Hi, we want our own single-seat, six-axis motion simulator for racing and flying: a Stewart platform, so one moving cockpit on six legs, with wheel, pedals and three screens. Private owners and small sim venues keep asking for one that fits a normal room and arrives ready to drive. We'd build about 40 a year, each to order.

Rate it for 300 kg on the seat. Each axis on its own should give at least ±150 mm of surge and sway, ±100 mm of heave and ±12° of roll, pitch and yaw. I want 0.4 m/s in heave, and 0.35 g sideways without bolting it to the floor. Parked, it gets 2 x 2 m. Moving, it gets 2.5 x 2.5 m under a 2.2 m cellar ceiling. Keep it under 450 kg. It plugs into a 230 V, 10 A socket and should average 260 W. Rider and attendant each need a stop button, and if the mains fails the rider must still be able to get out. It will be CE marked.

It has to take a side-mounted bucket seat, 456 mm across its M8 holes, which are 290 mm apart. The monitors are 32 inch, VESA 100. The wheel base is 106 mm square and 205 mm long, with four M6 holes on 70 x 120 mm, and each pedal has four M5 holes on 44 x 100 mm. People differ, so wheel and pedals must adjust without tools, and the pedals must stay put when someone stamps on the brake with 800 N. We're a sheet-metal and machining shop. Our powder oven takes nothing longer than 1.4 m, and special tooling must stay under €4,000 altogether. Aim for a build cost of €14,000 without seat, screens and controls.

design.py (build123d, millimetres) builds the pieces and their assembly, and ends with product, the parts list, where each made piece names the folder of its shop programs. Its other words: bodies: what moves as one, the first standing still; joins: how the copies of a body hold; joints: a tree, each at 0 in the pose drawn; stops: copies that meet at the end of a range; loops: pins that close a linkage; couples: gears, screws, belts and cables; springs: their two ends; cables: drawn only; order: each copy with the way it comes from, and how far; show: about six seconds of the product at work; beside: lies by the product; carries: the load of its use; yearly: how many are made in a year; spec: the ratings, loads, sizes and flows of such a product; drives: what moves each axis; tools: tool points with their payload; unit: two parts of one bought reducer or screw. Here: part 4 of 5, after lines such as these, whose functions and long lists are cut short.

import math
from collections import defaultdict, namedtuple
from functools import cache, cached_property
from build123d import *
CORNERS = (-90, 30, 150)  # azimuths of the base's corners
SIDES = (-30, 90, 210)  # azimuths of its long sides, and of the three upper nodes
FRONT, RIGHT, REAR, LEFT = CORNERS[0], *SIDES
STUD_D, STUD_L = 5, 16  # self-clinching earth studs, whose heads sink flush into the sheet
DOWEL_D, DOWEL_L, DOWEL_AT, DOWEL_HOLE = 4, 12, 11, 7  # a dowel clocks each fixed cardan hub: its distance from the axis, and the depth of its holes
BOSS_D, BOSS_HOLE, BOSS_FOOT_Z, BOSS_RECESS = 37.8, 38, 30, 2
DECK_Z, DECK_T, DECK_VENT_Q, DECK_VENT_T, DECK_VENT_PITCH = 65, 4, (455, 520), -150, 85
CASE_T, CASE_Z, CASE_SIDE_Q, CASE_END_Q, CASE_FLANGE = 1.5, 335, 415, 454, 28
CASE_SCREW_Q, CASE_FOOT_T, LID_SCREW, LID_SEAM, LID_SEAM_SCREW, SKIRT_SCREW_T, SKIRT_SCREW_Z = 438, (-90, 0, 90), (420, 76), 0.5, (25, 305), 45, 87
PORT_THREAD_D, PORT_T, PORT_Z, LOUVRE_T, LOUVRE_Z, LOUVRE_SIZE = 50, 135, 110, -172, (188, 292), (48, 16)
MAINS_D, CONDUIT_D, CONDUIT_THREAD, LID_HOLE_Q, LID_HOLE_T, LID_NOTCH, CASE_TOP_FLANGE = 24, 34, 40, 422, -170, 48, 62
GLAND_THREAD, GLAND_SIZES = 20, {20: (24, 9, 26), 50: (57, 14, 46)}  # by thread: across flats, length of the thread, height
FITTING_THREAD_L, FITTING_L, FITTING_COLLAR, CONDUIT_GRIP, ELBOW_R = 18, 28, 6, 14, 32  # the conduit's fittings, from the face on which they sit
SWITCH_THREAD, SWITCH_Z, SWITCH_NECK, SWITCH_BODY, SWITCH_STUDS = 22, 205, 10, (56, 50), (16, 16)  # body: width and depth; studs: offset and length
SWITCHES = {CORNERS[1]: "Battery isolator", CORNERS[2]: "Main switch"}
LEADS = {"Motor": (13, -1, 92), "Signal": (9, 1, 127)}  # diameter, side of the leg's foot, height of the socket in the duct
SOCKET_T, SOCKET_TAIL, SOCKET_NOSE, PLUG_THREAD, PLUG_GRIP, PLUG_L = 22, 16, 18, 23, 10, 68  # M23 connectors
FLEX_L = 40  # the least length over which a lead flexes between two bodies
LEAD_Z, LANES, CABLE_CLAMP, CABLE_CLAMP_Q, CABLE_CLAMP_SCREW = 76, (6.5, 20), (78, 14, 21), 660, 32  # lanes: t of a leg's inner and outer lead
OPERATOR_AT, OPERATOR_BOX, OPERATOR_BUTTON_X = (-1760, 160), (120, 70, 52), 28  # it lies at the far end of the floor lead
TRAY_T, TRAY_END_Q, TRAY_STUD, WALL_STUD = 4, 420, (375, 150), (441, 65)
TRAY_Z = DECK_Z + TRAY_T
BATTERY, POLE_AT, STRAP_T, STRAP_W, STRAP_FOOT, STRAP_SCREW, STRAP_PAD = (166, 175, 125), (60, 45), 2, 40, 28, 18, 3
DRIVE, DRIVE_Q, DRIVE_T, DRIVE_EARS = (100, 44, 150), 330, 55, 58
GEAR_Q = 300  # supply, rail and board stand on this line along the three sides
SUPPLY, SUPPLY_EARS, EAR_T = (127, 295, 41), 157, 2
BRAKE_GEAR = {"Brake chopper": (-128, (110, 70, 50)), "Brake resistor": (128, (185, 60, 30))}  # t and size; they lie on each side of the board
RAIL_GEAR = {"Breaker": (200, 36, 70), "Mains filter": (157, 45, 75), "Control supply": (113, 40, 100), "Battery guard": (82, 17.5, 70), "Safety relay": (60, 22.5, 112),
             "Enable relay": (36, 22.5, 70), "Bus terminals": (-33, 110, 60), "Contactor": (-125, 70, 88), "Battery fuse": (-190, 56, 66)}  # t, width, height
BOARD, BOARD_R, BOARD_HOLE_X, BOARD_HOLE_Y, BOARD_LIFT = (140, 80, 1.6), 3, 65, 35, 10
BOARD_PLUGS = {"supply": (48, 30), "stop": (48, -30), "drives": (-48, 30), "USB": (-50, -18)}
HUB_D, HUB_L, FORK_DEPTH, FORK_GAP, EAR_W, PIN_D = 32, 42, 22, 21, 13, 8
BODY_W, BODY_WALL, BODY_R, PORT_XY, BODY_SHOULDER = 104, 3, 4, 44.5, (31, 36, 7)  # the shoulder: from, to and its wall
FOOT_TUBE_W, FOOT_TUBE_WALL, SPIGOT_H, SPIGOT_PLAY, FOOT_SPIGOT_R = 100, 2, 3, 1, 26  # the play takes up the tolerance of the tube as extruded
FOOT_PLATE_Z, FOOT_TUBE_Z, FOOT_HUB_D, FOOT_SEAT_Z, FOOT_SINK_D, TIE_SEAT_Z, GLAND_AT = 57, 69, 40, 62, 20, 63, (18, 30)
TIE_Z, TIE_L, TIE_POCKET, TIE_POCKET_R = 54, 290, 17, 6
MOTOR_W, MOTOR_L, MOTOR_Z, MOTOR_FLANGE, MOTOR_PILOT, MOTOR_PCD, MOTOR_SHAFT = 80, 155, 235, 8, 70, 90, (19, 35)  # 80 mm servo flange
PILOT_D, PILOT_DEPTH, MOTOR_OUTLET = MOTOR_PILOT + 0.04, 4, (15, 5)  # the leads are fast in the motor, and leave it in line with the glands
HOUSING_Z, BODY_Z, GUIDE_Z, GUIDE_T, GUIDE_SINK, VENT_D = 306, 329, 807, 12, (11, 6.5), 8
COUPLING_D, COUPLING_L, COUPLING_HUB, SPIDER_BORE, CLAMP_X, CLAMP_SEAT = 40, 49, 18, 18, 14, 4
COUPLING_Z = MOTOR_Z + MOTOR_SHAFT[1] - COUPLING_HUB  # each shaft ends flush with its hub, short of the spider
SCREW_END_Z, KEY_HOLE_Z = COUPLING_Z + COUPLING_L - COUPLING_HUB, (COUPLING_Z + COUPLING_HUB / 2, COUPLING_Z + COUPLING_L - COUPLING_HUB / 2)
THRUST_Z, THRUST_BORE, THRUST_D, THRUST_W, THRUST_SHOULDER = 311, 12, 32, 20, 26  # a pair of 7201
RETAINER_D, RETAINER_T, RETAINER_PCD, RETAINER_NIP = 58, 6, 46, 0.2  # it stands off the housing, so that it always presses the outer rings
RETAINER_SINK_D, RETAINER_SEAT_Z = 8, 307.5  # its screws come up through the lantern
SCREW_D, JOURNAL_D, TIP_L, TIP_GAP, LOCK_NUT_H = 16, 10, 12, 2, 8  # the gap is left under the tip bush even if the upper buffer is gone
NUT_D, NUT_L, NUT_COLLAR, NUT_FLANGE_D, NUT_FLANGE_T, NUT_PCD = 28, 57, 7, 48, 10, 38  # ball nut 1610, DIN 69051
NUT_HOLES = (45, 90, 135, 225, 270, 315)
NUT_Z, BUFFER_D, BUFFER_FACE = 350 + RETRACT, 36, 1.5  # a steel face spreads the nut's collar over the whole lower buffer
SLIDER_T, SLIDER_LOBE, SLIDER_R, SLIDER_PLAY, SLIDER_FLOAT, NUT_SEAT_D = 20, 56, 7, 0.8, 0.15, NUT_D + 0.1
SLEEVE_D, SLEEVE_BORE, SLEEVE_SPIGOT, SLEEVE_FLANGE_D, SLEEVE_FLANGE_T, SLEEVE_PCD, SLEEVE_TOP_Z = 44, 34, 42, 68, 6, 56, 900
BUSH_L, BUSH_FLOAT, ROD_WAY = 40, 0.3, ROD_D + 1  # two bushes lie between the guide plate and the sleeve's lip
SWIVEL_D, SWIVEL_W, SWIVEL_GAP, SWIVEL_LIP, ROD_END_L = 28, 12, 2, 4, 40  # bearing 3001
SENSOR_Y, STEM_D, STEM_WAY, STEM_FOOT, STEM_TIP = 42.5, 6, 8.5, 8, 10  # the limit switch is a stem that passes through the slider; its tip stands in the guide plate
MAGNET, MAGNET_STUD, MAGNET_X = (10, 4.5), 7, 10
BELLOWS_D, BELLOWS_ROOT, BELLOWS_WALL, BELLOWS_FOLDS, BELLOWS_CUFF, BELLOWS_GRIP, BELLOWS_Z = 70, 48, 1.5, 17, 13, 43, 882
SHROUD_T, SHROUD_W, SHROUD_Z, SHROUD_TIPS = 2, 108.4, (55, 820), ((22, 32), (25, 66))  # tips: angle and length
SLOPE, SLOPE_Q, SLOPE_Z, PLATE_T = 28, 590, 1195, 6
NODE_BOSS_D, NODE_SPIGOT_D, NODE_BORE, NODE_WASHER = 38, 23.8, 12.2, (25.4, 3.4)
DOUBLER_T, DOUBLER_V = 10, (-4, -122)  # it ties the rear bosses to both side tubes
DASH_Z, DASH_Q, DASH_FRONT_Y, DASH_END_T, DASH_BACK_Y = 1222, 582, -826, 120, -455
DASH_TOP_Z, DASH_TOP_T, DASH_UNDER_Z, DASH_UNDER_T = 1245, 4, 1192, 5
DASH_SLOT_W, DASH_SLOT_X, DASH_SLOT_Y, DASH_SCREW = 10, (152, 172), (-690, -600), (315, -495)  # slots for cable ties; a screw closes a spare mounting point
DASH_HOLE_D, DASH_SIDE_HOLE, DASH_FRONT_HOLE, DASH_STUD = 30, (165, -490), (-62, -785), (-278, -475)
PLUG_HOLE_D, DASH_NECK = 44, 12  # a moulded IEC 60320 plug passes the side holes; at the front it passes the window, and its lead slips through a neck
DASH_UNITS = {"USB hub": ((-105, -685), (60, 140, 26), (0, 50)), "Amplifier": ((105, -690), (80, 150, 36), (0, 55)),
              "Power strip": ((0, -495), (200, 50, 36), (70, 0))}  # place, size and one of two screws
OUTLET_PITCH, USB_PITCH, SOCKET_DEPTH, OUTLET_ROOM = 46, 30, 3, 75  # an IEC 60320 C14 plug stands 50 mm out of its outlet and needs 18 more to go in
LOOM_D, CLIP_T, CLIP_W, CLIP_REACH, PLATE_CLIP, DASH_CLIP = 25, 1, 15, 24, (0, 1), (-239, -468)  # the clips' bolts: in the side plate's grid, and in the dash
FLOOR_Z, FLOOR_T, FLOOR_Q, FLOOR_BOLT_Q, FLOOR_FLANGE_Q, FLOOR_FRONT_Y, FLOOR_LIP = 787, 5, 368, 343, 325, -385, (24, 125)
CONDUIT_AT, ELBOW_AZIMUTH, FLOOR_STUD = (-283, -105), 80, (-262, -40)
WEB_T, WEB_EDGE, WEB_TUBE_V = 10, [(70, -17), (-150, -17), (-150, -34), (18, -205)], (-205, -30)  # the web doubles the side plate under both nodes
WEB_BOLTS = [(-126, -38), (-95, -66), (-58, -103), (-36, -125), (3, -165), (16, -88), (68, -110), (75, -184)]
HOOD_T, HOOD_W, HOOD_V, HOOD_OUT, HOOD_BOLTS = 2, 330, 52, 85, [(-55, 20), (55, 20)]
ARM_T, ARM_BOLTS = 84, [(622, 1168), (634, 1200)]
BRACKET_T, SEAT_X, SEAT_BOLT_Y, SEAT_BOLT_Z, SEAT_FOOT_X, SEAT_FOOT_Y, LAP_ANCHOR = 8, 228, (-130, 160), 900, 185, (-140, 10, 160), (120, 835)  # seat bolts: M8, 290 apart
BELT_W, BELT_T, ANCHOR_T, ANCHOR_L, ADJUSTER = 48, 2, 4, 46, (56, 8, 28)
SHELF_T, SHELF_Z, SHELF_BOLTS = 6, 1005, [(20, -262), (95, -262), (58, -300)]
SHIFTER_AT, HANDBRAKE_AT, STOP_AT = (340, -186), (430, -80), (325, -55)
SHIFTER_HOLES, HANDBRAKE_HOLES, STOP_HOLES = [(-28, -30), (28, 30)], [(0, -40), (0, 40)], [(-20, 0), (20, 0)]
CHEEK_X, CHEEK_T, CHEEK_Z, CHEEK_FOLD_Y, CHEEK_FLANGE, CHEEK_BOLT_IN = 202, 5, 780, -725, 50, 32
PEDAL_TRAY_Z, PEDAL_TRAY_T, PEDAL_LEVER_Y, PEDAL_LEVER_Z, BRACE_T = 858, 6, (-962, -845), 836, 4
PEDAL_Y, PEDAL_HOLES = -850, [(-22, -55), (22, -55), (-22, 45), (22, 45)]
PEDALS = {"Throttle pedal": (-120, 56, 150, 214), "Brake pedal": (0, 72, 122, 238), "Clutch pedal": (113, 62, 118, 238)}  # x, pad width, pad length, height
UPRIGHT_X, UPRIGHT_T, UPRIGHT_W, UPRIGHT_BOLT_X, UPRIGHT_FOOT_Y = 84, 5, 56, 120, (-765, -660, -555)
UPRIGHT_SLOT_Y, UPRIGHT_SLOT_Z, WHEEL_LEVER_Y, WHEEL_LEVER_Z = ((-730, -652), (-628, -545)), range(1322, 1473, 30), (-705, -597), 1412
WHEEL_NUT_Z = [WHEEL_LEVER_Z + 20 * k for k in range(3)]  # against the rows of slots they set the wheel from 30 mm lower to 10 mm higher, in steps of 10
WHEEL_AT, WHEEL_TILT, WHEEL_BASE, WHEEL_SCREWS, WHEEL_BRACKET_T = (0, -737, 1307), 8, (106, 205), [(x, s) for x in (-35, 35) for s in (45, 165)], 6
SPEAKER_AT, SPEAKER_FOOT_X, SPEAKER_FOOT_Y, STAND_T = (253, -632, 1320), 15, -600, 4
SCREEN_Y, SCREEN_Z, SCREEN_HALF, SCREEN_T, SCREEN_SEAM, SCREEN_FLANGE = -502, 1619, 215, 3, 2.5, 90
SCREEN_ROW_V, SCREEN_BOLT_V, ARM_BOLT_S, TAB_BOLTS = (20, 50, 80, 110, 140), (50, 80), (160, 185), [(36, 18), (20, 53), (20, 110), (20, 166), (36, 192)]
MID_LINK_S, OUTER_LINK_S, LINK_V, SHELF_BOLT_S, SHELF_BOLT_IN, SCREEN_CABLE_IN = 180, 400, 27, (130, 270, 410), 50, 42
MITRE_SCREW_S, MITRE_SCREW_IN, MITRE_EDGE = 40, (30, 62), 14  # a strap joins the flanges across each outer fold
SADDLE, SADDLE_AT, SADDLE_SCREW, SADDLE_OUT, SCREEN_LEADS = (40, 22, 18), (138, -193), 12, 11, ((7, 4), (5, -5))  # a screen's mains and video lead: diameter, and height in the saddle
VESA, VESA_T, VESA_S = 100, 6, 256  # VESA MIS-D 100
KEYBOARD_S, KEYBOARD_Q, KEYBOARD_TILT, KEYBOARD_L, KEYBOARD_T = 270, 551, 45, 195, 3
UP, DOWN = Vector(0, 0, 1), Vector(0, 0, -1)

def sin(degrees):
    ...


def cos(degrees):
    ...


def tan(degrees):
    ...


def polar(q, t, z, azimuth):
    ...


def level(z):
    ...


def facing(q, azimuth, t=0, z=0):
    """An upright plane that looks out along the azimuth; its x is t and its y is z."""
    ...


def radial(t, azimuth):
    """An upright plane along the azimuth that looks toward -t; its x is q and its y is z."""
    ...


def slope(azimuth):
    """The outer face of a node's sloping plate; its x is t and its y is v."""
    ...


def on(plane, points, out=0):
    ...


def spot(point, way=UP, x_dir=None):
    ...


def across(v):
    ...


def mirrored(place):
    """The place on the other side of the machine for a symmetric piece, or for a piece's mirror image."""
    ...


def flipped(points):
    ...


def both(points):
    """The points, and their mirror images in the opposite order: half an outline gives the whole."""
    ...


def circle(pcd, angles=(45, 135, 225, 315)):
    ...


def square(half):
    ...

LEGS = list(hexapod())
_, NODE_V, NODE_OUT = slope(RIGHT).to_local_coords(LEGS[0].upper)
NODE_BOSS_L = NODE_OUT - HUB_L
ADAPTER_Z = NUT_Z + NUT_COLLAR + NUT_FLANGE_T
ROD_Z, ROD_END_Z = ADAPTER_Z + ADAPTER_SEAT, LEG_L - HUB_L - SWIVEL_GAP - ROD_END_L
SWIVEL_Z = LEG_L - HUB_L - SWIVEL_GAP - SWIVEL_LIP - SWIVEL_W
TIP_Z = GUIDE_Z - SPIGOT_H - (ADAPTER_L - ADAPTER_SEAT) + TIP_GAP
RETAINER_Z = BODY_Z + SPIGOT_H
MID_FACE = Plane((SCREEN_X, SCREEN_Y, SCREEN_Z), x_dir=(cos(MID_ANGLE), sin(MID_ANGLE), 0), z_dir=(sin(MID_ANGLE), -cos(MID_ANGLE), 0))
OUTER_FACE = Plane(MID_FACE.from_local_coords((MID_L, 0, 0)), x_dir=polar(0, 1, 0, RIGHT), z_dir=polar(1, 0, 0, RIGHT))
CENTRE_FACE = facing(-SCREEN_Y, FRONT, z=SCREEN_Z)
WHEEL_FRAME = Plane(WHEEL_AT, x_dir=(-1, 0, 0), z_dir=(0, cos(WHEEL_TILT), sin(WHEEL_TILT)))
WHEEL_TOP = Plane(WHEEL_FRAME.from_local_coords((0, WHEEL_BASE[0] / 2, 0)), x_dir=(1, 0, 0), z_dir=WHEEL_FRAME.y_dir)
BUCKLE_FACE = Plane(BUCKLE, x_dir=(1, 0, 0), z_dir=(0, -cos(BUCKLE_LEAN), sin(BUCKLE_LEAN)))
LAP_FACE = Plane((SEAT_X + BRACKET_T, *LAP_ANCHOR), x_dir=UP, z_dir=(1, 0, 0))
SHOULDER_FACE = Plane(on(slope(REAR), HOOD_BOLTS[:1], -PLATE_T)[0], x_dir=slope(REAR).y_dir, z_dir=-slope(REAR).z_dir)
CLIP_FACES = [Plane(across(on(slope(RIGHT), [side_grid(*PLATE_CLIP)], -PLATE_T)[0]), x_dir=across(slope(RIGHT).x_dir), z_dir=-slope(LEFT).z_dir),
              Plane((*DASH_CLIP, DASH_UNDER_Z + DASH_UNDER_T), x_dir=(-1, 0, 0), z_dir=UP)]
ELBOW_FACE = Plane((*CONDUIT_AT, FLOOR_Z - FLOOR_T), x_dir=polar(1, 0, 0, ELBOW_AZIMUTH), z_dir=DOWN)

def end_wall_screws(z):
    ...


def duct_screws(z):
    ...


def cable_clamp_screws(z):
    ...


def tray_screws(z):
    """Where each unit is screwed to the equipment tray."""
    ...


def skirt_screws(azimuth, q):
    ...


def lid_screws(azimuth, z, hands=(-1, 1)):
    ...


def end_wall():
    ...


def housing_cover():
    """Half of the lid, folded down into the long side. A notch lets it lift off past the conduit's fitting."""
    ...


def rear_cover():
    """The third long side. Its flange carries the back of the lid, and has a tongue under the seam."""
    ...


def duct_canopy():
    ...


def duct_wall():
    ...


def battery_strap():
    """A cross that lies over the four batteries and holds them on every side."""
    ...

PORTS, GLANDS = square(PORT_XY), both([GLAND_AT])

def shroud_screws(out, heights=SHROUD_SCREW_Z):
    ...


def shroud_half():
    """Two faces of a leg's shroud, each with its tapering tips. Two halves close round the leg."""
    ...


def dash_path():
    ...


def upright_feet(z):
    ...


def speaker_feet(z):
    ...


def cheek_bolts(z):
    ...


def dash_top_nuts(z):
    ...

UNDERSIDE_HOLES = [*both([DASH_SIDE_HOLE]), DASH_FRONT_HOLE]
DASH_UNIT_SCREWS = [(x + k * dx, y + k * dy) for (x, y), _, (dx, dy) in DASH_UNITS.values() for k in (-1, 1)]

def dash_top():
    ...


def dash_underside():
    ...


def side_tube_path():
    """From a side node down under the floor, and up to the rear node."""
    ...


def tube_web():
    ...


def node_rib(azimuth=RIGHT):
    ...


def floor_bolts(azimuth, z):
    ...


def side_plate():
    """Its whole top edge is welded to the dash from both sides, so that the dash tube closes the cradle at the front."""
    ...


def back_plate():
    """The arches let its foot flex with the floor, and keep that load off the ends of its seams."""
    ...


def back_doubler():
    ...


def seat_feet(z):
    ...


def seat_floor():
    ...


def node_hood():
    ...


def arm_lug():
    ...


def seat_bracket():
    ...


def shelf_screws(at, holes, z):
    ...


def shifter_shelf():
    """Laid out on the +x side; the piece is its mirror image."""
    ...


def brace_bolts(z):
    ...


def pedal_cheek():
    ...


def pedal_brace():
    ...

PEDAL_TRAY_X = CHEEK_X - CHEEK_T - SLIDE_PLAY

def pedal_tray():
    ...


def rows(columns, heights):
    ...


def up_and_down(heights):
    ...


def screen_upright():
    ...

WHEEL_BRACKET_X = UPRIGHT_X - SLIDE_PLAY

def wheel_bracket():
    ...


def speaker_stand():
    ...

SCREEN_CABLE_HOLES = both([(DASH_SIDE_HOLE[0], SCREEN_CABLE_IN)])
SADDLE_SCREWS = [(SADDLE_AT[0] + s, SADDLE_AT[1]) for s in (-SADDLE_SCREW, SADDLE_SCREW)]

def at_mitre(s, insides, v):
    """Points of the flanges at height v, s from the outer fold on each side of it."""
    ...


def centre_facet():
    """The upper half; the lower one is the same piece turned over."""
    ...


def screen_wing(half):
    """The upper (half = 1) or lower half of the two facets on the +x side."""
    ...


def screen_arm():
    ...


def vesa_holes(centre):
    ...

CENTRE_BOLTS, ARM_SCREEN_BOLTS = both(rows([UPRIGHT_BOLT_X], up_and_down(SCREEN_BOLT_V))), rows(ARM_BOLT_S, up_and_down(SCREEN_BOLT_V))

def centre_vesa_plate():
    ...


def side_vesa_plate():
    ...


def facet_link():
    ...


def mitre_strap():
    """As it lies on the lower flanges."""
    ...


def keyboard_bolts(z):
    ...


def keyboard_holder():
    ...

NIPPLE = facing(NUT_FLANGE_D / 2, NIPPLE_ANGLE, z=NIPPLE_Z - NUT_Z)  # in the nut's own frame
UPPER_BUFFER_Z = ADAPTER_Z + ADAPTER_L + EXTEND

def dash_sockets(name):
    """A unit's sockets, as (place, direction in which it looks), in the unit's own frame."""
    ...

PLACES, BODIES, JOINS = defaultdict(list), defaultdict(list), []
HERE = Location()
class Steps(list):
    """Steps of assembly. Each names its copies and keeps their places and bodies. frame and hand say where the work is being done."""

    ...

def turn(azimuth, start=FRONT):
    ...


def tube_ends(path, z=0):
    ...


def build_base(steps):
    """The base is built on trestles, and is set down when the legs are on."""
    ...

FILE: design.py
def fit_electrics(steps):
    for x, y in square(0.5):
        steps.put("Battery", Pos(x * BATTERY[0], y * BATTERY[1], TRAY_Z) * Rot(0, 0, 0 if x > 0 else 180), UP, 150)
    strap = steps.aside().at(Pos(0, 0, TRAY_Z))
    cross = strap.put("Battery strap", battery_strap().place)
    strap.put("Strap lining", HERE, DOWN, 130, glue=cross)
    steps.group("battery strap", strap, UP, 150)
    for azimuth in CORNERS:
        for hand in (1, -1):
            steps.put("Servo drive", turn(azimuth, 0) * Pos(DRIVE_Q, hand * DRIVE_T, TRAY_Z), UP, 170)
    steps.put("Bus supply", turn(LEFT, 0) * Pos(GEAR_Q, 0, TRAY_Z), UP, 170)
    for name, (t, _) in BRAKE_GEAR.items():
        steps.put(name, turn(RIGHT, 0) * Pos(GEAR_Q, t, TRAY_Z), UP, 170)
    screws = tray_screws(TRAY_Z + EAR_T)
    steps.screws("Nylon patch screw M4x6", screws["drives"] + screws["supply"] + screws["brake"] + screws["strap"])
    rail = steps.at(turn(REAR, 0) * Pos(GEAR_Q, 0, TRAY_Z)).aside()
    carrier = rail.put("DIN rail", HERE)
    for name, (t, *_) in RAIL_GEAR.items():
        rail.put(name, (0, t, 0), UP, 20, snap=carrier)
    steps.group("control gear", rail, UP, 170)
    steps.at().screws("Nylon patch screw M4x6", tray_screws(TRAY_Z + 1)["rail"])
    steps.many("Standoff", tray_screws(TRAY_Z)["board"], UP, 20)
    steps.put("Controller board", turn(RIGHT) * Pos(0, -GEAR_Q, TRAY_Z + BOARD_LIFT), UP, 170)
    steps.screws("Cap screw M3x6", tray_screws(TRAY_Z + BOARD_LIFT + BOARD[2])["board"])


def on_end_wall(t, z, out=0):
    return facing(CASE_END_Q + out, FRONT, t, z)


def close_housing(steps):
    outer = facing(CASE_END_Q, FRONT)
    for k, azimuth in enumerate(CORNERS, 1):
        end = steps.at(turn(azimuth)).aside()
        sheet = end.put("End wall", end_wall().place)
        end.many("Clinch nut M5", lid_screws(FRONT, CASE_Z - 2 * CASE_T), DOWN, 10, press=sheet)
        end.earth_stud(sheet, polar(*WALL_STUD, DECK_Z, FRONT), CASE_T)
        mains = azimuth == CORNERS[2]
        end.many("Port plug", on(outer, [(-PORT_T, PORT_Z)] + [(PORT_T, PORT_Z)] * (not mains)), outer.z_dir, 20, snap=sheet)
        if mains:
            end.fitting("Mains gland", on_end_wall(PORT_T, PORT_Z), CASE_T, PORT_THREAD_D, 20)
            end.many("Lid plug", [polar(LID_HOLE_Q, -LID_HOLE_T, CASE_Z - CASE_T, FRONT)], UP, 20, snap=sheet)
        elif azimuth != FRONT:
            end.fitting("Conduit fitting", Plane(polar(LID_HOLE_Q, LID_HOLE_T, CASE_Z - CASE_T, FRONT), x_dir=(1, 0, 0)), CASE_T, CONDUIT_THREAD, FITTING_L + 4)
        if azimuth in SWITCHES:
            end.put(SWITCHES[azimuth], on_end_wall(PORT_T, SWITCH_Z, -CASE_T).location, -outer.z_dir, 20)
            end.put(SWITCHES[azimuth] + " handle", on_end_wall(PORT_T, SWITCH_Z).location, outer.z_dir, 20)
        else:
            end.many("Switch hole plug", on(outer, [(PORT_T, SWITCH_Z)]), outer.z_dir, 20, snap=sheet)
        for name, (*_, z) in LEADS.items():
            for hand in (1, -1):
                end.fitting(f"{name} socket", on_end_wall(hand * SOCKET_T, z), CASE_T, GLAND_THREAD, SOCKET_TAIL + 4)
        for z in LOUVRE_Z:
            end.put("Louvre", outer.location * Pos(LOUVRE_T, z), outer.z_dir, 30, snap=sheet)
        steps.group(f"end wall {k}", end, UP, 280)
        steps.screws("Nylon patch screw M4x6", end_wall_screws(DECK_Z + CASE_T), travel=280)
    rear = steps.at().aside()
    sheet = rear.put("Housing cover rear", rear_cover().place)
    rear.many("Clinch nut M5", on(level(CASE_Z - 2 * CASE_T), both([LID_SEAM_SCREW])), DOWN, 10, press=sheet)
    steps.group("rear cover", rear, UP, 280)
    for hand in (1, -1):
        steps.at(hand=hand).put("Housing cover *", housing_cover().place, UP, 280)
    steps.at().screws("Nylon patch screw M5x8", [p for a in CORNERS for p in lid_screws(a, CASE_Z)] + on(level(CASE_Z), both([LID_SEAM_SCREW])))
    for azimuth in SIDES:
        steps.screws("Nylon patch screw M4x6", skirt_screws(azimuth, CASE_SIDE_Q), polar(1, 0, 0, azimuth))


def close_ducts(steps):
    """The legs' leads are plugged in and clamped, and the ducts go over them."""
    for k, azimuth in enumerate(CORNERS, 1):
        wall = on_end_wall(0, 0, SOCKET_NOSE - PLUG_GRIP)
        for name, (*_, z) in LEADS.items():
            for hand in (1, -1):
                steps.at(turn(azimuth)).many(f"{name} plug", on(wall, [(hand * SOCKET_T, z)]), wall.z_dir, PLUG_GRIP + 10, then=Vector(hand * 300, -180, 100))
        steps.put("Cable clamp", polar(CABLE_CLAMP_Q, 0, DECK_Z, FRONT))
        steps.screws("Cap screw M4x25", cable_clamp_screws(DECK_Z + CABLE_CLAMP[2]))
        duct = steps.aside()
        canopy = duct.put("Duct canopy", duct_canopy().place)
        duct.put("Duct wall right", duct_wall().place, (1, 0, 0), 200, weld=canopy)  # stitch welds
        duct.put("Duct wall left", mirrored(duct_wall().place), (-1, 0, 0), 200, weld=canopy)
        steps.group(f"duct {k}", duct, UP, 280)
        for hand in (1, -1):
            steps.screws("Nylon patch screw M4x6", [Vector(hand * p.X, p.Y, p.Z) for p in duct_screws(DECK_Z + CASE_T)], travel=40, then=Vector(hand * 300, -180, 0))
    steps.at()


def build_leg(steps, n, leg):
    """Builds leg n on the bench, from the screw outward, and hangs it on its node. Every thread in it, the rod's too, is set with thread locker."""
    body, screw, rod, swivel = (f"{part} {n}" for part in ("leg body", "screw", "rod", "swivel"))
    bench = Steps(body, leg.frame.location)

    drive = bench.aside(screw)  # the screw with its nut, bearings and rod
    drive.step([drive.add("Ball screw", HERE), drive.add("Ball nut", UP * NUT_Z, rod)])
    drive.put("Grease nipple", Pos(0, 0, NUT_Z) * NIPPLE.location, NIPPLE.z_dir, 10, rod)
    slider = drive.aside(rod)
    slider.put("Slider", UP * ADAPTER_Z)
    slider.put("Home magnet", (MAGNET_X, SENSOR_Y, ADAPTER_Z), DOWN, 10)
    drive.group(f"slider {n}", slider, UP, 300)
    drive.put("Rod adapter", UP * ADAPTER_Z, UP, 280, rod)
    drive.screws("Cap screw M5x20", on(level(NUT_Z + NUT_COLLAR), circle(NUT_PCD, NUT_HOLES)), DOWN, rod, 270)
    buffer = drive.put("Lower buffer", UP * (RETAINER_Z + RETAINER_T), DOWN, 80, body)
    drive.put("Bearing retainer", UP * RETAINER_Z, DOWN, 70, body, glue=buffer)
    drive.step([drive.add("Thrust bearing inner", UP * THRUST_Z), drive.add("Thrust bearing outer", UP * THRUST_Z, body)], DOWN, 55)
    drive.put("Lock nut", UP * (THRUST_Z - LOCK_NUT_H), DOWN, 35)
    drive.put("Screw key", HERE, (-1, 0, 0), 10)
    drive.put("Tip bush", UP * TIP_Z, UP, 25)
    drive.put("Tip clip", UP * (TIP_Z + TIP_L + 0.1), (-1, 0, 0), 20)
    drive.put("Rod", UP * ROD_Z, UP, 250, rod)

    bench.put("Bearing housing", HERE)
    bench.group(f"screw and rod {n}", drive, UP, 60)
    bench.screws("Cap screw M4x30", on(level(RETAINER_SEAT_Z), circle(RETAINER_PCD)), DOWN, travel=RETAINER_Z + RETAINER_T - MOTOR_Z + 2)
    bench.put("Limit switch", (0, SENSOR_Y, RETAINER_Z), UP, ADAPTER_Z + SLIDER_T + STEM_FOOT + 5 - RETAINER_Z)
    hubs = bench.aside(screw)
    coupling = hubs.put("Coupling", UP * COUPLING_Z, clamp=f"Ball screw-{n}")
    hubs.screws("Cap screw M4x12", [Vector(CLAMP_X, -CLAMP_SEAT, z) for z in KEY_HOLE_Z], Vector(0, -1, 0), travel=30)
    bench.group(f"coupling {n}", hubs, DOWN, 65)
    bench.step([bench.add("Servo motor", UP * MOTOR_Z), bench.add("Servo rotor", UP * MOTOR_Z, screw)], DOWN, 45)
    JOINS.append([coupling, f"Servo rotor-{n}", "clamp"])
    bench.screws("Cap screw M5x20", on(level(MOTOR_Z - MOTOR_FLANGE), circle(MOTOR_PCD)), DOWN)
    bench.put("Leg body", UP * BODY_Z, UP, 820)
    bench.many("Tie rod", on(level(TIE_Z), PORTS), DOWN, 120)
    bench.put("Foot tube", UP * FOOT_TUBE_Z, DOWN, 230)

    foot = bench.aside()
    foot.dowel(spot((0, DOWEL_AT, HUB_L), DOWN), foot.put("Foot plate", HERE))
    foot.many("Gland", on(level(FOOT_PLATE_Z), GLANDS), DOWN, 30)
    foot.step([foot.add("Cardan leg yoke", Rot(0, 0, 90)), foot.add("Cardan cross", HERE, f"lower cross {n}"),
               foot.add("Cardan frame yoke", leg.frame.location.inverse() * spot(leg.lower, DOWN, leg.frame.x_dir), "base")], DOWN, 20)
    foot.screws("Cap screw M12x35", [UP * FOOT_SEAT_Z])
    bench.group(f"leg foot {n}", foot, DOWN, 25)
    bench.many("Nut M6", on(level(TIE_SEAT_Z), PORTS), DOWN, 30)

    head = bench.aside()
    sleeve = head.put("Guide sleeve", UP * (GUIDE_Z + GUIDE_T))
    for k in (1, 0):
        head.put("Rod bush", UP * (GUIDE_Z + GUIDE_T - SPIGOT_H + BUSH_FLOAT + k * BUSH_L), DOWN, 2 * BUSH_L + 5, press=sleeve)
    plate = head.put("Guide plate", UP * GUIDE_Z, DOWN, 25)
    head.screws("Cap screw M5x20", on(level(GUIDE_Z + GUIDE_T + SLEEVE_FLANGE_T), circle(SLEEVE_PCD)))
    head.put("Upper buffer", UP * UPPER_BUFFER_Z, DOWN, 15, glue=plate)
    bench.group(f"rod guide {n}", head, UP, 360)
    bench.screws("Cap screw M6x20", on(level(GUIDE_Z + GUIDE_T - GUIDE_SINK[1]), PORTS))

    bench.put("Bellows", UP * BELLOWS_Z, UP, 260, rod, clamp=f"Rod end-{n}")

    end = bench.aside(rod)
    end.put("Rod end", UP * ROD_END_Z)
    end.step([end.add("Swivel bearing outer", UP * SWIVEL_Z), end.add("Swivel bearing inner", UP * SWIVEL_Z, swivel)], DOWN, 40)
    end.put("Swivel spacer", UP * (SWIVEL_Z + SWIVEL_W), UP, 10, swivel)
    local = leg.frame.location.inverse()
    end.step([end.add("Cardan leg yoke", local * spot(leg.upper, -leg.way, leg.node_pin.cross(leg.way)), swivel),
              end.add("Cardan cross", local * spot(leg.upper, leg.way, leg.node_pin), f"upper cross {n}"),
              end.add("Cardan frame yoke", local * spot(leg.upper, leg.hub, leg.node_pin), "platform")], UP, 20)
    end.many("Cap screw M12x35", [UP * SWIVEL_Z], DOWN, 65, swivel)
    bench.group(f"rod end {n}", end, UP, 40)

    for angle in (0, 180):  # each half seats on the face that it is screwed to
        bench.put("Shroud half", Rot(0, 0, angle) * Pos(SHROUD_T + (BODY_W - SHROUD_W) / 2, 0) * shroud_half().place, (cos(angle + 45), sin(angle + 45), 0), 160)
    for hand in (1, -1):
        bench.screws("Nylon patch screw M4x8", [at for at, way in shroud_screws(BODY_W / 2 + SHROUD_T) if way.X == hand], Vector(hand, 0, 0))
    steps.group(f"leg {n}", bench, -leg.hub, 20)
    seat = leg.upper + leg.hub * (NODE_OUT + PLATE_T + (DOUBLER_T if leg.upper.Y > 0 else WEB_T))
    steps.many("Wedge lock washer", [seat], leg.hub, 10)
    steps.screws("Cap screw M12x70", [seat + leg.hub * NODE_WASHER[1]], leg.hub)


def raise_platform(steps):
    """The frame hangs from a hoist while the legs are screwed to its nodes. Props hold their feet apart, and the whole is lowered onto the six bosses of the base."""
    hung = Steps("platform")
    build_frame(hung)
    for n, leg in enumerate(LEGS, 1):
        build_leg(hung, n, leg)
    steps.group("frame on its legs", hung, UP, 20)
    steps.screws("Hex bolt M12x80", [(leg.lower.X, leg.lower.Y, BOSS_FOOT_Z) for leg in LEGS], DOWN)  # with thread locker; a spanner reaches them under the rim


def weld_node(steps, name, azimuth, plate):
    """Two bosses on a sloping plate, and the rib between them."""
    out = slope(azimuth).z_dir
    bosses = [steps.at().cardan_boss(f"{name} boss", spot(leg.upper - out * NODE_OUT, out, leg.node_pin), NODE_BOSS_L, 20, plate) for leg in LEGS if leg.hub.get_angle(-out) < 1]
    steps.put(f"{name} rib", node_rib(azimuth).place, out, 50, weld=[plate, *bosses])


def build_frame(steps):
    """The welded cradle and its floor. The dash and the side plates are a second weldment, which comes down onto the floor from the front."""
    frame, side, back = Steps("platform"), slope(RIGHT), slope(REAR)
    plate = frame.put("Back plate", back_plate().place)
    weld_node(frame, "Rear node", REAR, plate)
    doubler = frame.put("Back doubler", back_doubler().place, -back.z_dir, 20, weld=plate)
    for hand in (1, -1):
        tube = frame.at().put("Side tube", turn(RIGHT if hand > 0 else REAR, RIGHT), (hand, 0, 0), 60, weld=[plate, doubler])
        frame.at(hand=hand).put("Tube web", frame.flat(tube_web()), -side.x_dir, 40, weld=tube)
    for k, hand in enumerate((1, -1), 1):
        for at, way in tube_ends(side_tube_path()):
            frame.at(hand=hand).many("Side tube cap", [at], way, 20, press=f"Side tube-{k}")
    floor = frame.at().aside()
    floor.earth_stud(floor.put("Seat floor", seat_floor().place), Vector(*FLOOR_STUD, FLOOR_Z - FLOOR_T), FLOOR_T)
    frame.group("seat floor", floor, (0, -1, 0), 900)
    frame.bolts("Button screw M6x20", floor_bolts(REAR, FLOOR_Z + PLATE_T), UP, PLATE_T + FLOOR_T)
    frame.fitting("Conduit elbow", ELBOW_FACE, FLOOR_T, CONDUIT_THREAD, FITTING_L + 4)

    dash, under, top = Steps("platform"), Steps("platform"), Steps("platform")
    tube = dash.put("Dash tube", UP * DASH_Z)
    plate = under.put("Dash underside", dash_underside().place, weld=tube)
    under.many("Clinch nut M6", both(sum(cheek_bolts(DASH_UNDER_Z + DASH_UNDER_T), [])), UP, 10, press=plate)
    under.earth_stud(plate, Vector(*DASH_STUD, DASH_UNDER_Z), DASH_UNDER_T)
    plate = top.put("Dash top", dash_top().place, weld=tube)
    top.many("Clinch nut M6", dash_top_nuts(DASH_TOP_Z - DASH_TOP_T), DOWN, 10, press=plate)
    dash.group("dash underside", under, DOWN, 30)
    dash.group("dash top", top, UP, 30)
    for hand in (1, -1):  # the jig that holds the bosses also holds the cradle's webs for their weld
        node = dash.at(hand=hand).aside()
        plate = node.put("Side plate *", side_plate().place, weld="Dash underside-1")
        node.put("Arm lug", node.flat(arm_lug()), side.z_dir, 20, weld=plate)
        weld_node(node, "Node", RIGHT if hand > 0 else LEFT, plate)
        dash.group(f"side plate {hand}", node, DOWN, 60)
    for at, way in tube_ends(dash_path(), DASH_Z):
        dash.at().many("Domed cap", [at], way, 20, press=tube)
    dash.many(f"Grommet {PLUG_HOLE_D}x{DASH_TOP_T}", on(level(DASH_TOP_Z), both([DASH_SIDE_HOLE])), UP, 12, snap="Dash top-1")
    dash.many(f"Grommet {DASH_HOLE_D}x{DASH_TOP_T}", on(level(DASH_TOP_Z), [DASH_FRONT_HOLE]), UP, 12, snap="Dash top-1")
    dash.many(f"Grommet {DASH_HOLE_D}x{DASH_UNDER_T}", on(level(DASH_UNDER_Z), UNDERSIDE_HOLES), DOWN, 12, snap="Dash underside-1")
    dash.screws("Nylon patch screw M6x12", on(level(DASH_TOP_Z), both([DASH_SCREW])))
    frame.at().group("dash", dash, (0, -cos(30), sin(30)), 450)
    for hand in (1, -1):
        frame.at(hand=hand).screws("Nylon patch cap screw M8x16", on(side, WEB_BOLTS), side.z_dir)
        frame.bolts("Button screw M6x20", floor_bolts(RIGHT, FLOOR_Z + PLATE_T), UP, PLATE_T + FLOOR_T)
    steps.group("upper frame", frame, UP, 60)

def fit_pedal_box(steps):
    pedals = steps.at().aside()
    clamp_nuts(pedals, pedals.put("Pedal tray", pedal_tray().place), PEDAL_TRAY_X - PEDAL_TRAY_T, rows(PEDAL_LEVER_Y, [PEDAL_LEVER_Z]))
    for name, (x, *_) in PEDALS.items():
        pedals.put(name, (x, PEDAL_Y, PEDAL_TRAY_Z))
        pedals.screws("Nylon patch screw M5x12", [Vector(x + dx, PEDAL_Y + dy, PEDAL_TRAY_Z - PEDAL_TRAY_T) for dx, dy in PEDAL_HOLES], DOWN)
    cheeks = steps.aside()
    cheeks.put("Pedal brace", pedal_brace().place)
    for hand in (1, -1):
        cheeks.at(hand=hand).put("Pedal cheek *", pedal_cheek().place)
        cheeks.bolts("Button screw M6x20", brace_bolts(CHEEK_Z + CHEEK_T), UP, CHEEK_T + BRACE_T)
    steps.group("pedal box", cheeks, DOWN, 30)
    steps.screws("Nylon patch screw M6x16", both(sum(cheek_bolts(DASH_UNDER_Z - CHEEK_T), [])), DOWN)
    steps.group("pedals", pedals, (0, -1, 0), 480)
    clamp_levers(steps, CHEEK_X, PEDAL_LEVER_Y, PEDAL_LEVER_Z)


def clamp_nuts(steps, plate, x, places):
    """Nuts in both sides of what slides, so that a lever is worked with one hand."""
    for hand in (1, -1):
        steps.at(hand=hand).many("Clinch nut M8", [Vector(x, y, z) for y, z in places], (-1, 0, 0), 12, press=plate)
    steps.at()


def clamp_levers(steps, x, ys, z):
    for hand in (1, -1):
        steps.at(hand=hand).step([steps.add("Clamp lever", spot((x, y, z), (1, 0, 0), (0, -hand, 0))) for y in ys], (1, 0, 0), 25)
    steps.at()


def fit_dash_gear(steps):
    """The units slide into the open back of the dash. Two clips hold the loom that comes up to them."""
    for name, ((x, y), size, _) in DASH_UNITS.items():
        steps.at().put(name, (x, y, DASH_UNDER_Z + DASH_UNDER_T), (0, 1, 0), DASH_BACK_Y - y + size[1] / 2 + 5)
    steps.screws("Nylon patch screw M5x12", on(level(DASH_UNDER_Z), DASH_UNIT_SCREWS), DOWN)
    for face, thickness, way in zip(CLIP_FACES, (PLATE_T, DASH_UNDER_T), (CLIP_FACES[0].z_dir, (0, 1, 0))):
        steps.put("Loom clip", face.location, way, 40)
        steps.bolts("Button screw M6x20", [face.origin - face.z_dir * thickness], -face.z_dir, thickness + 2 * CLIP_T)


def fit_cockpit(steps):
    shelf, side, back = steps.at(hand=-1).aside(), slope(RIGHT), slope(REAR)
    shelf.put("Shifter shelf", shifter_shelf().place)
    shelf.put("Shifter", (*SHIFTER_AT, SHELF_Z))
    shelf.put("Handbrake", (*HANDBRAKE_AT, SHELF_Z))
    shelf.step([shelf.add(name, (*STOP_AT, SHELF_Z)) for name in ("Stop button box", "Stop button")])
    under = SHELF_Z - SHELF_T
    shelf.screws("Nylon patch screw M6x12", shelf_screws(SHIFTER_AT, flipped(SHIFTER_HOLES), under) + shelf_screws(HANDBRAKE_AT, HANDBRAKE_HOLES, under) + shelf_screws(STOP_AT, STOP_HOLES, under), DOWN)
    steps.group("shifter", shelf, (-1, 0, 0), 200)
    steps.bolts("Button screw M6x20", on(side, SHELF_BOLTS), side.z_dir, PLATE_T + SHELF_T)

    steps.at().put("Node hood", node_hood().place, back.y_dir, 160)
    for hand in (1, -1):
        steps.at(hand=hand).put("Seat bracket *", seat_bracket().place, UP, 160)
        steps.bolts("Button screw M8x25", seat_feet(FLOOR_Z + BRACKET_T), UP, BRACKET_T + FLOOR_T)
        for face in (LAP_FACE, SHOULDER_FACE):
            steps.put("Belt anchor", face.location * Rot(0, 0, 0 if hand > 0 else 180), face.z_dir, 20)
        steps.bolts("Button screw M8x25", on(LAP_FACE, [(0, 0)], ANCHOR_T), LAP_FACE.z_dir, ANCHOR_T + BRACKET_T)
        steps.bolts("Button screw M8x25", on(back, HOOD_BOLTS[:1], HOOD_T), back.z_dir, HOOD_T + PLATE_T + ANCHOR_T)
    steps.at().put("Seat", HERE, UP, 500)
    for hand in (1, -1):
        steps.at(hand=hand).screws("Nylon patch screw M8x20", [Vector(SEAT_X + BRACKET_T, y, SEAT_BOLT_Z) for y in SEAT_BOLT_Y], Vector(1, 0, 0))
    steps.append({"put": [steps.at().add("Harness", HERE)], "in_place": "threaded"})
    steps.put("Harness buckle", BUCKLE_FACE.location, BUCKLE_FACE.z_dir, 40)

    x, y, z = SPEAKER_AT
    for hand in (1, -1):
        steps.at(hand=hand).put("Screen upright *", screen_upright().place)
        steps.screws("Nylon patch screw M6x16", upright_feet(DASH_TOP_Z + UPRIGHT_T))
        steps.put("Speaker stand", speaker_stand().place)
        steps.screws("Nylon patch screw M6x12", speaker_feet(DASH_TOP_Z + STAND_T))
        steps.put("Speaker", spot(SPEAKER_AT, (0, 1, 0), (-1, 0, 0)), UP, 120)
        steps.screws("Nylon patch screw M6x12", [Vector(x, y - STAND_T, z - 5)], Vector(0, -1, 0))
    wheel = steps.at().aside()
    wheel.step([wheel.add("Wheel base", WHEEL_FRAME.location), wheel.add("Wheel shaft", WHEEL_FRAME.location, "wheel")])
    clamp_nuts(wheel, wheel.put("Wheel bracket", wheel_bracket().place), WHEEL_BRACKET_X - WHEEL_BRACKET_T, rows(WHEEL_LEVER_Y, WHEEL_NUT_Z))
    wheel.screws("Nylon patch screw M6x16", on(WHEEL_TOP, WHEEL_SCREWS, WHEEL_BRACKET_T), WHEEL_TOP.z_dir)
    steps.group("wheel base", wheel, UP, 520)
    clamp_levers(steps, UPRIGHT_X + UPRIGHT_T, WHEEL_LEVER_Y, WHEEL_LEVER_Z)


def hang_screen(steps, name, face, centre, plate, place):
    screen = steps.aside()
    behind = SCREEN_T + VESA_T
    screen.put("Monitor", spot(face.from_local_coords((centre, 0, -behind)), -face.z_dir, -face.x_dir))
    screen.put(plate, place, face.z_dir)
    screen.screws("Countersunk screw M4x12", on(face, vesa_holes(centre), -SCREEN_T), face.z_dir)
    steps.group(name, screen, -face.z_dir, 120)


def fit_screens(steps):
    carrier = steps.at().aside()
    for k, over in enumerate((HERE, Pos(0, 0, SCREEN_Z) * Rot(0, 180, 0) * Pos(0, 0, -SCREEN_Z)), 1):
        half = carrier.aside().at(over)
        facet = half.put("Centre facet", centre_facet().place)
        for side in (lambda v: v, across):
            half.many("Clinch nut M5", map(side, on(MID_FACE, TAB_BOLTS, -2 * SCREEN_T)), side(-MID_FACE.z_dir), 10, press=facet)
        if k == 2:
            half.many(f"Grommet {PLUG_HOLE_D}x{SCREEN_T}", [CENTRE_FACE.from_local_coords((x, SCREEN_HALF, -y)) for x, y in SCREEN_CABLE_HOLES], UP, 12, snap=facet)
        carrier.group(f"centre facet {k}", half, CENTRE_FACE.z_dir, 110)
        if k == 1:
            hang_screen(carrier, "centre screen", CENTRE_FACE, 0, "Centre VESA plate", centre_vesa_plate().place)
    steps.group("centre facet", carrier, (0, 1, 0), 120)
    steps.screws("Nylon patch screw M6x16", on(CENTRE_FACE, CENTRE_BOLTS, UPRIGHT_T), CENTRE_FACE.z_dir)
    for hand in (1, -1):
        wing = steps.at(hand=hand).aside()
        wing.put("Upper wing *", screen_wing(1).place)
        wing.put("Lower wing *", screen_wing(-1).place, DOWN, 20)
        wing.put("Facet link", wing.flat(facet_link()), -MID_FACE.z_dir, 20)
        wing.screws("Nylon patch screw M6x10", on(MID_FACE, rows([MID_LINK_S], up_and_down([LINK_V]))), MID_FACE.z_dir)
        for half, way in ((-1, UP), (1, DOWN)):
            wing.put("Mitre strap", Pos(0, 0, (half + 1) * (SCREEN_HALF - 1.5 * SCREEN_T)) * wing.flat(mitre_strap()), way, 10)
            wing.screws("Nylon patch screw M5x8", sum(at_mitre(MITRE_SCREW_S, MITRE_SCREW_IN, half * SCREEN_HALF), []), -way)
        wing.put("Cable saddle", spot(on(MID_FACE, [SADDLE_AT], -SCREEN_T)[0], -MID_FACE.z_dir, -MID_FACE.x_dir), -MID_FACE.z_dir, 20)
        wing.screws("Nylon patch screw M5x8", on(MID_FACE, SADDLE_SCREWS), MID_FACE.z_dir)
        if hand > 0:
            wing.put("Keyboard holder", keyboard_holder().place, DOWN, 20)
            wing.bolts("Button screw M5x16", keyboard_bolts(SCREEN_Z - SCREEN_HALF - KEYBOARD_T), DOWN, KEYBOARD_T + SCREEN_T)
        steps.group(f"screen wing {hand}", wing, MID_FACE.z_dir, 30)
        steps.screws("Nylon patch screw M5x8", on(MID_FACE, [(s, h * v) for s, v in TAB_BOLTS for h in (1, -1)]), MID_FACE.z_dir)
        steps.put("Screen arm *", screen_arm().place, OUTER_FACE.z_dir, 120)
        steps.bolts("Button screw M8x25", on(radial(ARM_T + PLATE_T, RIGHT), ARM_BOLTS), OUTER_FACE.x_dir, 2 * PLATE_T)
        plate = side_vesa_plate().place * Rot(0, 0, 0 if hand > 0 else 180)
        hang_screen(steps, f"side screen {hand}", OUTER_FACE, VESA_S, "Side VESA plate", plate)
        steps.screws("Nylon patch screw M6x16", on(OUTER_FACE, ARM_SCREEN_BOLTS, PLATE_T), OUTER_FACE.z_dir)
        steps.screws("Nylon patch screw M6x10", on(OUTER_FACE, rows([OUTER_LINK_S], up_and_down([LINK_V]))), OUTER_FACE.z_dir)
    steps.at().put("Steering wheel", WHEEL_FRAME.location, WHEEL_FRAME.z_dir, 60, "wheel", clamp="Wheel shaft-1")


@cache
def order():
    steps = Steps("base")
    build_base(steps)
    fit_electrics(steps)
    close_housing(steps)
    raise_platform(steps)
    close_ducts(steps)
    x, y = OPERATOR_AT
    steps.step([steps.add(name, (x + k * OPERATOR_BUTTON_X, y, 0)) for name, k in (("Operator box", 0), ("Operator stop button", -1), ("Reset button", 1))])
    steps.body = "platform"
    fit_dash_gear(steps)
    fit_pedal_box(steps)
    fit_cockpit(steps)
    fit_screens(steps)
    return steps


def copies(name, piece):
    order()
    return [piece.moved(place) for place in PLACES[name]]


# ---------------------------------------------------------------- wiring
def lead(diameter, *runs, bend=4, finish="black rubber"):
    """A cable along runs of (body, corners). Each corner is rounded with a radius of bend diameters, or as far as its straights allow."""
    bodies, corners = zip(*[(body, Vector(point)) for body, points in runs for point in points])
    straights = [b - a for a, b in zip(corners, corners[1:])]
    wanted = [0, *[bend * diameter * tan(a.get_angle(b) / 2) for a, b in zip(straights, straights[1:])], 0]
    room = [min(1, straight.length / max(a + b, 1)) for straight, a, b in zip(straights, wanted, wanted[1:])]
    taken = [0, *[t * min(a, b) for t, a, b in zip(wanted[1:], room, room[1:])], 0]
    through = []
    for k, straight in enumerate(straights):
        way = straight.normalized()
        for body, point in ((bodies[k], corners[k] + way * taken[k]), (bodies[k + 1], corners[k + 1] - way * taken[k + 1])):
            if not through or (point - through[-1][1]).length > (1 if body == through[-1][0] else FLEX_L):
                through.append([body, point, way])
    return {"d": diameter, "finish": finish, "through": through}


def over(start, height, *between):
    """Corners that rise from a point and run on at a height."""
    return [start, *[(*tuple(p)[:2], height) for p in (start, *between)]]


def jumper(diameter, start, end, height, *between, finish="black rubber"):
    """A lead in the base that rises from one terminal, crosses at a height and drops on another."""
    return lead(diameter, ("base", [*over(start, height, *between, end), end]), finish=finish)


def beside(through, offset):
    """The way of a lead that lies off the middle of a sleeve."""
    moved, offset = [], Vector(offset)
    for (body, at, way), (*_, last) in zip(through, [through[0], *through]):
        if last.get_angle(way) > 0.01:
            offset = offset.rotate(Axis((0, 0, 0), last.cross(way)), last.get_angle(way))
        moved.append([body, at + offset, way])
    return moved


def threaded(diameter, *parts, finish="black rubber"):
    """A lead whose parts are by turns free, as (body, corners), and ways through a sleeve. It enters and leaves each sleeve straight."""
    def straight_on(end, corner):
        _, at, way = end
        return [at, at + way * (Vector(corner) - at).dot(way)]

    through = []
    for before, part, after in zip((None, *parts), parts, (*parts[1:], None)):
        if isinstance(part, tuple):
            body, corners = part
            head, tail = straight_on(before[-1], corners[0]) if before else [], straight_on(after[0], corners[-1])[::-1] if after else []
            part = lead(diameter, (body, [*head, *corners, *tail]))["through"]
        through += part[bool(through):]
    return {"d": diameter, "finish": finish, "through": through}


def terminal(unit, row, t=0):
    """A terminal of a unit on the rail: row 1 is the outer one, row -1 the inner."""
    place, _, height = RAIL_GEAR[unit]
    return polar(GEAR_Q + 33 * row, place + t, TRAY_Z + 0.7 * height, REAR)


def drive_plug(n, plug, t=0):
    """The plugs of drive n, from the inside out: bus, CAN and stop, encoder, motor and brake."""
    return polar(DRIVE_Q - 36 + 24 * plug + t, (DRIVE_T if n % 2 else -DRIVE_T) - 6, TRAY_Z + DRIVE[2] + 10, CORNERS[(n - 1) // 2])


def supply_terminal(end, q=0):
    return polar(GEAR_Q + q, end * (SUPPLY[1] - 24) / 2, TRAY_Z + SUPPLY[2] + 10, LEFT)


def pole(x, y, end):
    return Vector(x * (BATTERY[0] / 2 + POLE_AT[0]), y * BATTERY[1] / 2 + end * POLE_AT[1], TRAY_Z + BATTERY[2] + 8)


def board_plug(name):
    x, y = BOARD_PLUGS[name]
    return polar(GEAR_Q - y, x, TRAY_Z + BOARD_LIFT + BOARD[2] + (16 if name == "USB" else 9), RIGHT)


def brake_terminal(name, q):
    t, size = BRAKE_GEAR[name]
    return polar(GEAR_Q + q, t, TRAY_Z + size[2], RIGHT)


def switch_terminal(name, depth, t, z):
    """The end of a lead that comes level to the back of a switch, and the corner before it."""
    azimuth = next(a for a, switch in SWITCHES.items() if switch == name)
    return [polar(CASE_END_Q - CASE_T - depth - run, PORT_T + t, SWITCH_Z + z, azimuth) for run in (0, 45)]


def leg_leads(n, leg):
    """From the drive to a socket in the end wall, and from its plug through the clamp and a gland into the motor. The limit switch's lead shares the encoder's sleeve."""
    azimuth, hand, body, (x, y) = CORNERS[(n - 1) // 2], 1 if n % 2 else -1, f"leg body {n}", GLAND_AT

    def duct(*points):
        return [polar(q, hand * t, z, azimuth) for q, t, z in points]

    def inside(*points):
        return body, [leg.frame.from_local_coords(point) for point in points]

    plug_end, gland_tip = CASE_END_Q + SOCKET_NOSE - PLUG_GRIP + PLUG_L, FOOT_PLATE_Z - GLAND_SIZES[GLAND_THREAD][2]
    for (diameter, side, z), (plug, height, drop) in zip(LEADS.values(), ((3, 276, 284), (2, 296, 400))):
        yield lead(diameter, ("base", over(drive_plug(n, plug), height) + duct((drop, SOCKET_T, height), (drop, SOCKET_T, z), (CASE_END_Q - SOCKET_TAIL, SOCKET_T, z))))
        outer = hand == side
        lane, (bend, loop, free) = LANES[outer], (775, [(800, 105, LEAD_Z)], 30) if outer else (790, [], 40)
        way = duct((plug_end, SOCKET_T, z), (plug_end + 20, SOCKET_T, z), (CABLE_CLAMP_Q - 28, lane, LEAD_Z), (bend, lane, LEAD_Z), *loop)
        yield lead(diameter, ("base", way), inside((side * x, y, gland_tip - free), (side * x, y, MOTOR_Z - MOTOR_L - MOTOR_OUTLET[1])))
    nook = MOTOR_W / 2 - 9  # in the corner that is cut from the motor
    down = [(0, SENSOR_Y, RETAINER_Z - STEM_FOOT), (0, SENSOR_Y, MOTOR_Z - 20), (nook, SENSOR_Y, MOTOR_Z - 60), (nook, nook, MOTOR_Z - 100), (nook - 2, y, FOOT_TUBE_Z + 6)]
    yield lead(3, ("base", way), inside((side * x, y, gland_tip - free), (side * x, y, FOOT_PLATE_Z + 2), *down[::-1]), bend=4 * diameter / 3)


def inlet(q, t=0, z=0):
    return polar(CASE_END_Q + q, PORT_T + t, PORT_Z + z, CORNERS[2])


def conduit_way():
    """From the far end of the lid's fitting to that of the elbow in the seat floor. It hangs in a loop behind the seat, which is long enough for every leg to reach its buffer."""
    foot, mouth = polar(LID_HOLE_Q, LID_HOLE_T, CASE_Z - CASE_T, CORNERS[1]), -ELBOW_FACE.x_dir
    elbow = on(ELBOW_FACE, [(ELBOW_R + s, 0) for s in (4 + CONDUIT_GRIP, 4, 0)], FITTING_COLLAR + ELBOW_R)
    runs = {"base": [*[(foot - UP * depth, UP) for depth in (FITTING_L, CONDUIT_GRIP, -FITTING_COLLAR)], ((375, 185, 462), (-5.5, 9, 0.3))],
            "platform": [((60, 500, 510), (-10, -0.5, 6)), ((-150, 330, 690), (-4, -9, 4)), *[(at, mouth) for at in elbow], *[(ELBOW_FACE.origin + UP * z, UP) for z in (-FITTING_COLLAR, FITTING_L)]]}
    return [[body, Vector(at), Vector(way).normalized()] for body, run in runs.items() for at, way in run]


def loom_way():
    """On from the seat floor: up the left side plate through one clip, and into the dash through the other."""
    start, (plate, dash) = conduit_way()[-1][1], CLIP_FACES
    clipped = [plate.from_local_coords((-CLIP_REACH, y, LOOM_D / 2 + CLIP_T)) for y in (-95, 145)]
    level_run = [dash.from_local_coords((-CLIP_REACH, y, LOOM_D / 2 + CLIP_T)) for y in (-88, CLIP_W / 2)]
    return lead(LOOM_D, ("platform", [start, start + UP * 70, *clipped, *level_run]))["through"]


FLOOR_WAY = lead(MAINS_D, ("base", [(-1560, OPERATOR_AT[1], MAINS_D / 2), (-960, 140, MAINS_D / 2), (-770, 160, 122), inlet(130), inlet(55), inlet(-GLAND_SIZES[PORT_THREAD_D][1])]), bend=14)["through"]
CONDUIT_WAY, LOOM_WAY = conduit_way(), loom_way()
PAST_THE_DRIVES, ALONG_THE_RAIL = [polar(252, t, 0, CORNERS[1]) for t in (100, -110)], [polar(GEAR_Q, t, 0, REAR) for t in (-70, 40)]
RED, BLUE, EARTH, YELLOW = "red plastic", "blue plastic", "green plastic", "yellow plastic"


def from_floor(k, height, *onward):
    """The parts of the k-th small lead of the floor sleeve, which rises inside the wall to a height."""
    turn_up = inlet(-95 - 6 * k, 6 * k - 10)
    return beside(FLOOR_WAY, (0, 8 * cos(50 * k - 10), 8 * sin(50 * k - 10))), ("base", [(turn_up.X, turn_up.Y, height), *onward])


def base_wiring():
    yield {"d": MAINS_D, "finish": "black rubber", "through": FLOOR_WAY}
    depth = SWITCH_BODY[1]
    breaker, usb, remote, relay = terminal("Breaker", 1), board_plug("USB"), terminal("Battery guard", 1, 4), terminal("Safety relay", 1, 7)
    yield threaded(9, beside(FLOOR_WAY, (0, 0, -3)), ("base", switch_terminal("Main switch", depth, 0, -15)[::-1]))
    for diameter, t, end, height in ((9, 12, breaker, 308), (4, -12, remote, 318)):
        start, corner = switch_terminal("Main switch", depth, t, 15)
        yield lead(diameter, ("base", [start, *over(corner, height, end), end]))
    yield threaded(4, *from_floor(4, 258, (usb.X, usb.Y, 258), usb))
    ((_, at, way), *sleeve), run = from_floor(5, 294, (relay.X, relay.Y, 294), relay)
    yield threaded(6, [["base", at + way * ((OPERATOR_AT[0] + OPERATOR_BOX[0] / 2 - at.X) / way.X), way], *sleeve], run, finish=YELLOW)
    yield jumper(8, terminal("Breaker", -1), terminal("Mains filter", 1, 16), 160)
    yield jumper(8, terminal("Mains filter", -1, 14), supply_terminal(-1, -12), 238, Vector(-190, 130, 0))
    yield jumper(3, terminal("Mains filter", 1, 6), polar(*TRAY_STUD, DECK_Z + STUD_L, REAR), 145, finish=EARTH)
    for k, azimuth in enumerate(CORNERS):
        yield jumper(3, terminal("Mains filter", 1, 2 - 4 * k), polar(*WALL_STUD, DECK_Z + STUD_L, azimuth), 316 + 4 * k, finish=EARTH)

    yield jumper(6, supply_terminal(1, 12), terminal("Battery fuse", 1, 18), 266, finish=RED)
    yield jumper(6, supply_terminal(1, -12), terminal("Bus terminals", 1, 34), 236, Vector(-100, 20, 0), finish=BLUE)
    for a, b in (((1, 1, -1), (1, -1, 1)), ((1, -1, -1), (-1, -1, -1)), ((-1, -1, 1), (-1, 1, -1))):  # the four batteries lie in series
        yield jumper(12, pole(*a), pole(*b), 246, finish=RED)
    yield jumper(12, pole(1, 1, 1), terminal("Battery fuse", 1, -8), 246, finish=RED)
    yield jumper(12, pole(-1, 1, 1), terminal("Bus terminals", 1, 47), 246, finish=BLUE)
    (offset, length), fuse, contactor = SWITCH_STUDS, terminal("Battery fuse", -1), terminal("Contactor", -1, -12)
    yield lead(12, ("base", [*over(fuse, SWITCH_Z - offset), *switch_terminal("Battery isolator", depth + length, 0, -offset)[::-1]]), finish=RED)
    yield lead(12, ("base", [*over(contactor, SWITCH_Z + offset), *switch_terminal("Battery isolator", depth + length, 0, offset)[::-1]]), finish=RED)
    yield jumper(12, terminal("Contactor", 1, -12), terminal("Bus terminals", 1, -20), 180, finish=RED)
    for k, n in enumerate((3, 4, 1, 2, 5, 6)):
        yield jumper(11, terminal("Bus terminals", -1, 14 * k - 35), drive_plug(n, 0), 280)
    yield jumper(10, terminal("Bus terminals", 1, -2), brake_terminal("Brake chopper", -35), 234, *PAST_THE_DRIVES)
    yield jumper(10, brake_terminal("Brake chopper", 40), brake_terminal("Brake resistor", 70), 165)

    yield jumper(4, terminal("Contactor", -1, 4), terminal("Control supply", -1, 12), 190, *ALONG_THE_RAIL, finish=RED)
    yield jumper(4, terminal("Bus terminals", 1, 24), terminal("Control supply", 1, -12), 195, finish=BLUE)
    yield jumper(3, terminal("Battery guard", 1, -4), terminal("Control supply", 1, 12), 180)
    yield jumper(4, terminal("Battery guard", -1), terminal("Control supply", -1, 3), 175, finish=RED)
    yield jumper(4, terminal("Control supply", 1), terminal("Safety relay", -1, 7), 205, finish=RED)
    yield jumper(5, terminal("Control supply", -1, -10), board_plug("supply"), 222, *PAST_THE_DRIVES)
    yield jumper(4, terminal("Control supply", 1, 17), drive_plug(6, 1), 244, finish=RED)  # the drives' logic supply, which their chain passes on
    yield jumper(4, terminal("Contactor", -1, 24), terminal("Safety relay", -1, -7), 196, *ALONG_THE_RAIL, finish=RED)
    yield jumper(4, terminal("Safety relay", -1, 2), board_plug("stop"), 216, *PAST_THE_DRIVES)
    yield jumper(4, terminal("Enable relay", -1), board_plug("stop") + polar(0, 8, 0, RIGHT), 211, *PAST_THE_DRIVES)
    for row in (1, -1):  # a contact of the enable relay lies in each stop channel
        yield jumper(3, terminal("Enable relay", row, 7), terminal("Safety relay", row, -3), 190, finish=YELLOW)
    yield jumper(4, terminal("Enable relay", 1, -7), brake_terminal("Brake resistor", -70), 228, *PAST_THE_DRIVES, finish=YELLOW)  # to its thermostat
    yield jumper(5, terminal("Safety relay", 1), drive_plug(1, 1), 294, finish=YELLOW)
    yield jumper(4, terminal("Enable relay", -1, -7), drive_plug(4, 1), 272, finish=YELLOW)  # the drives' fault contacts come back from the end of their chain
    yield jumper(3, supply_terminal(1), drive_plug(5, 1), 264)
    chain = [board_plug("drives"), *[p for n in (1, 2, 5, 6, 3, 4) for p in (drive_plug(n, 1, -6), drive_plug(n, 1, 6))]]
    for start, end in zip(chain[::2], chain[1::2]):
        yield jumper(5, start, end, 252, finish="purple plastic")


def dash_socket(name, k, run=25):
    """The end of a lead in a unit's socket, and the corner before it."""
    at, way = dash_sockets(name)[k]
    at += Vector(*DASH_UNITS[name][0], DASH_UNDER_Z + DASH_UNDER_T)
    return [at - way * SOCKET_DEPTH, at + way * run]
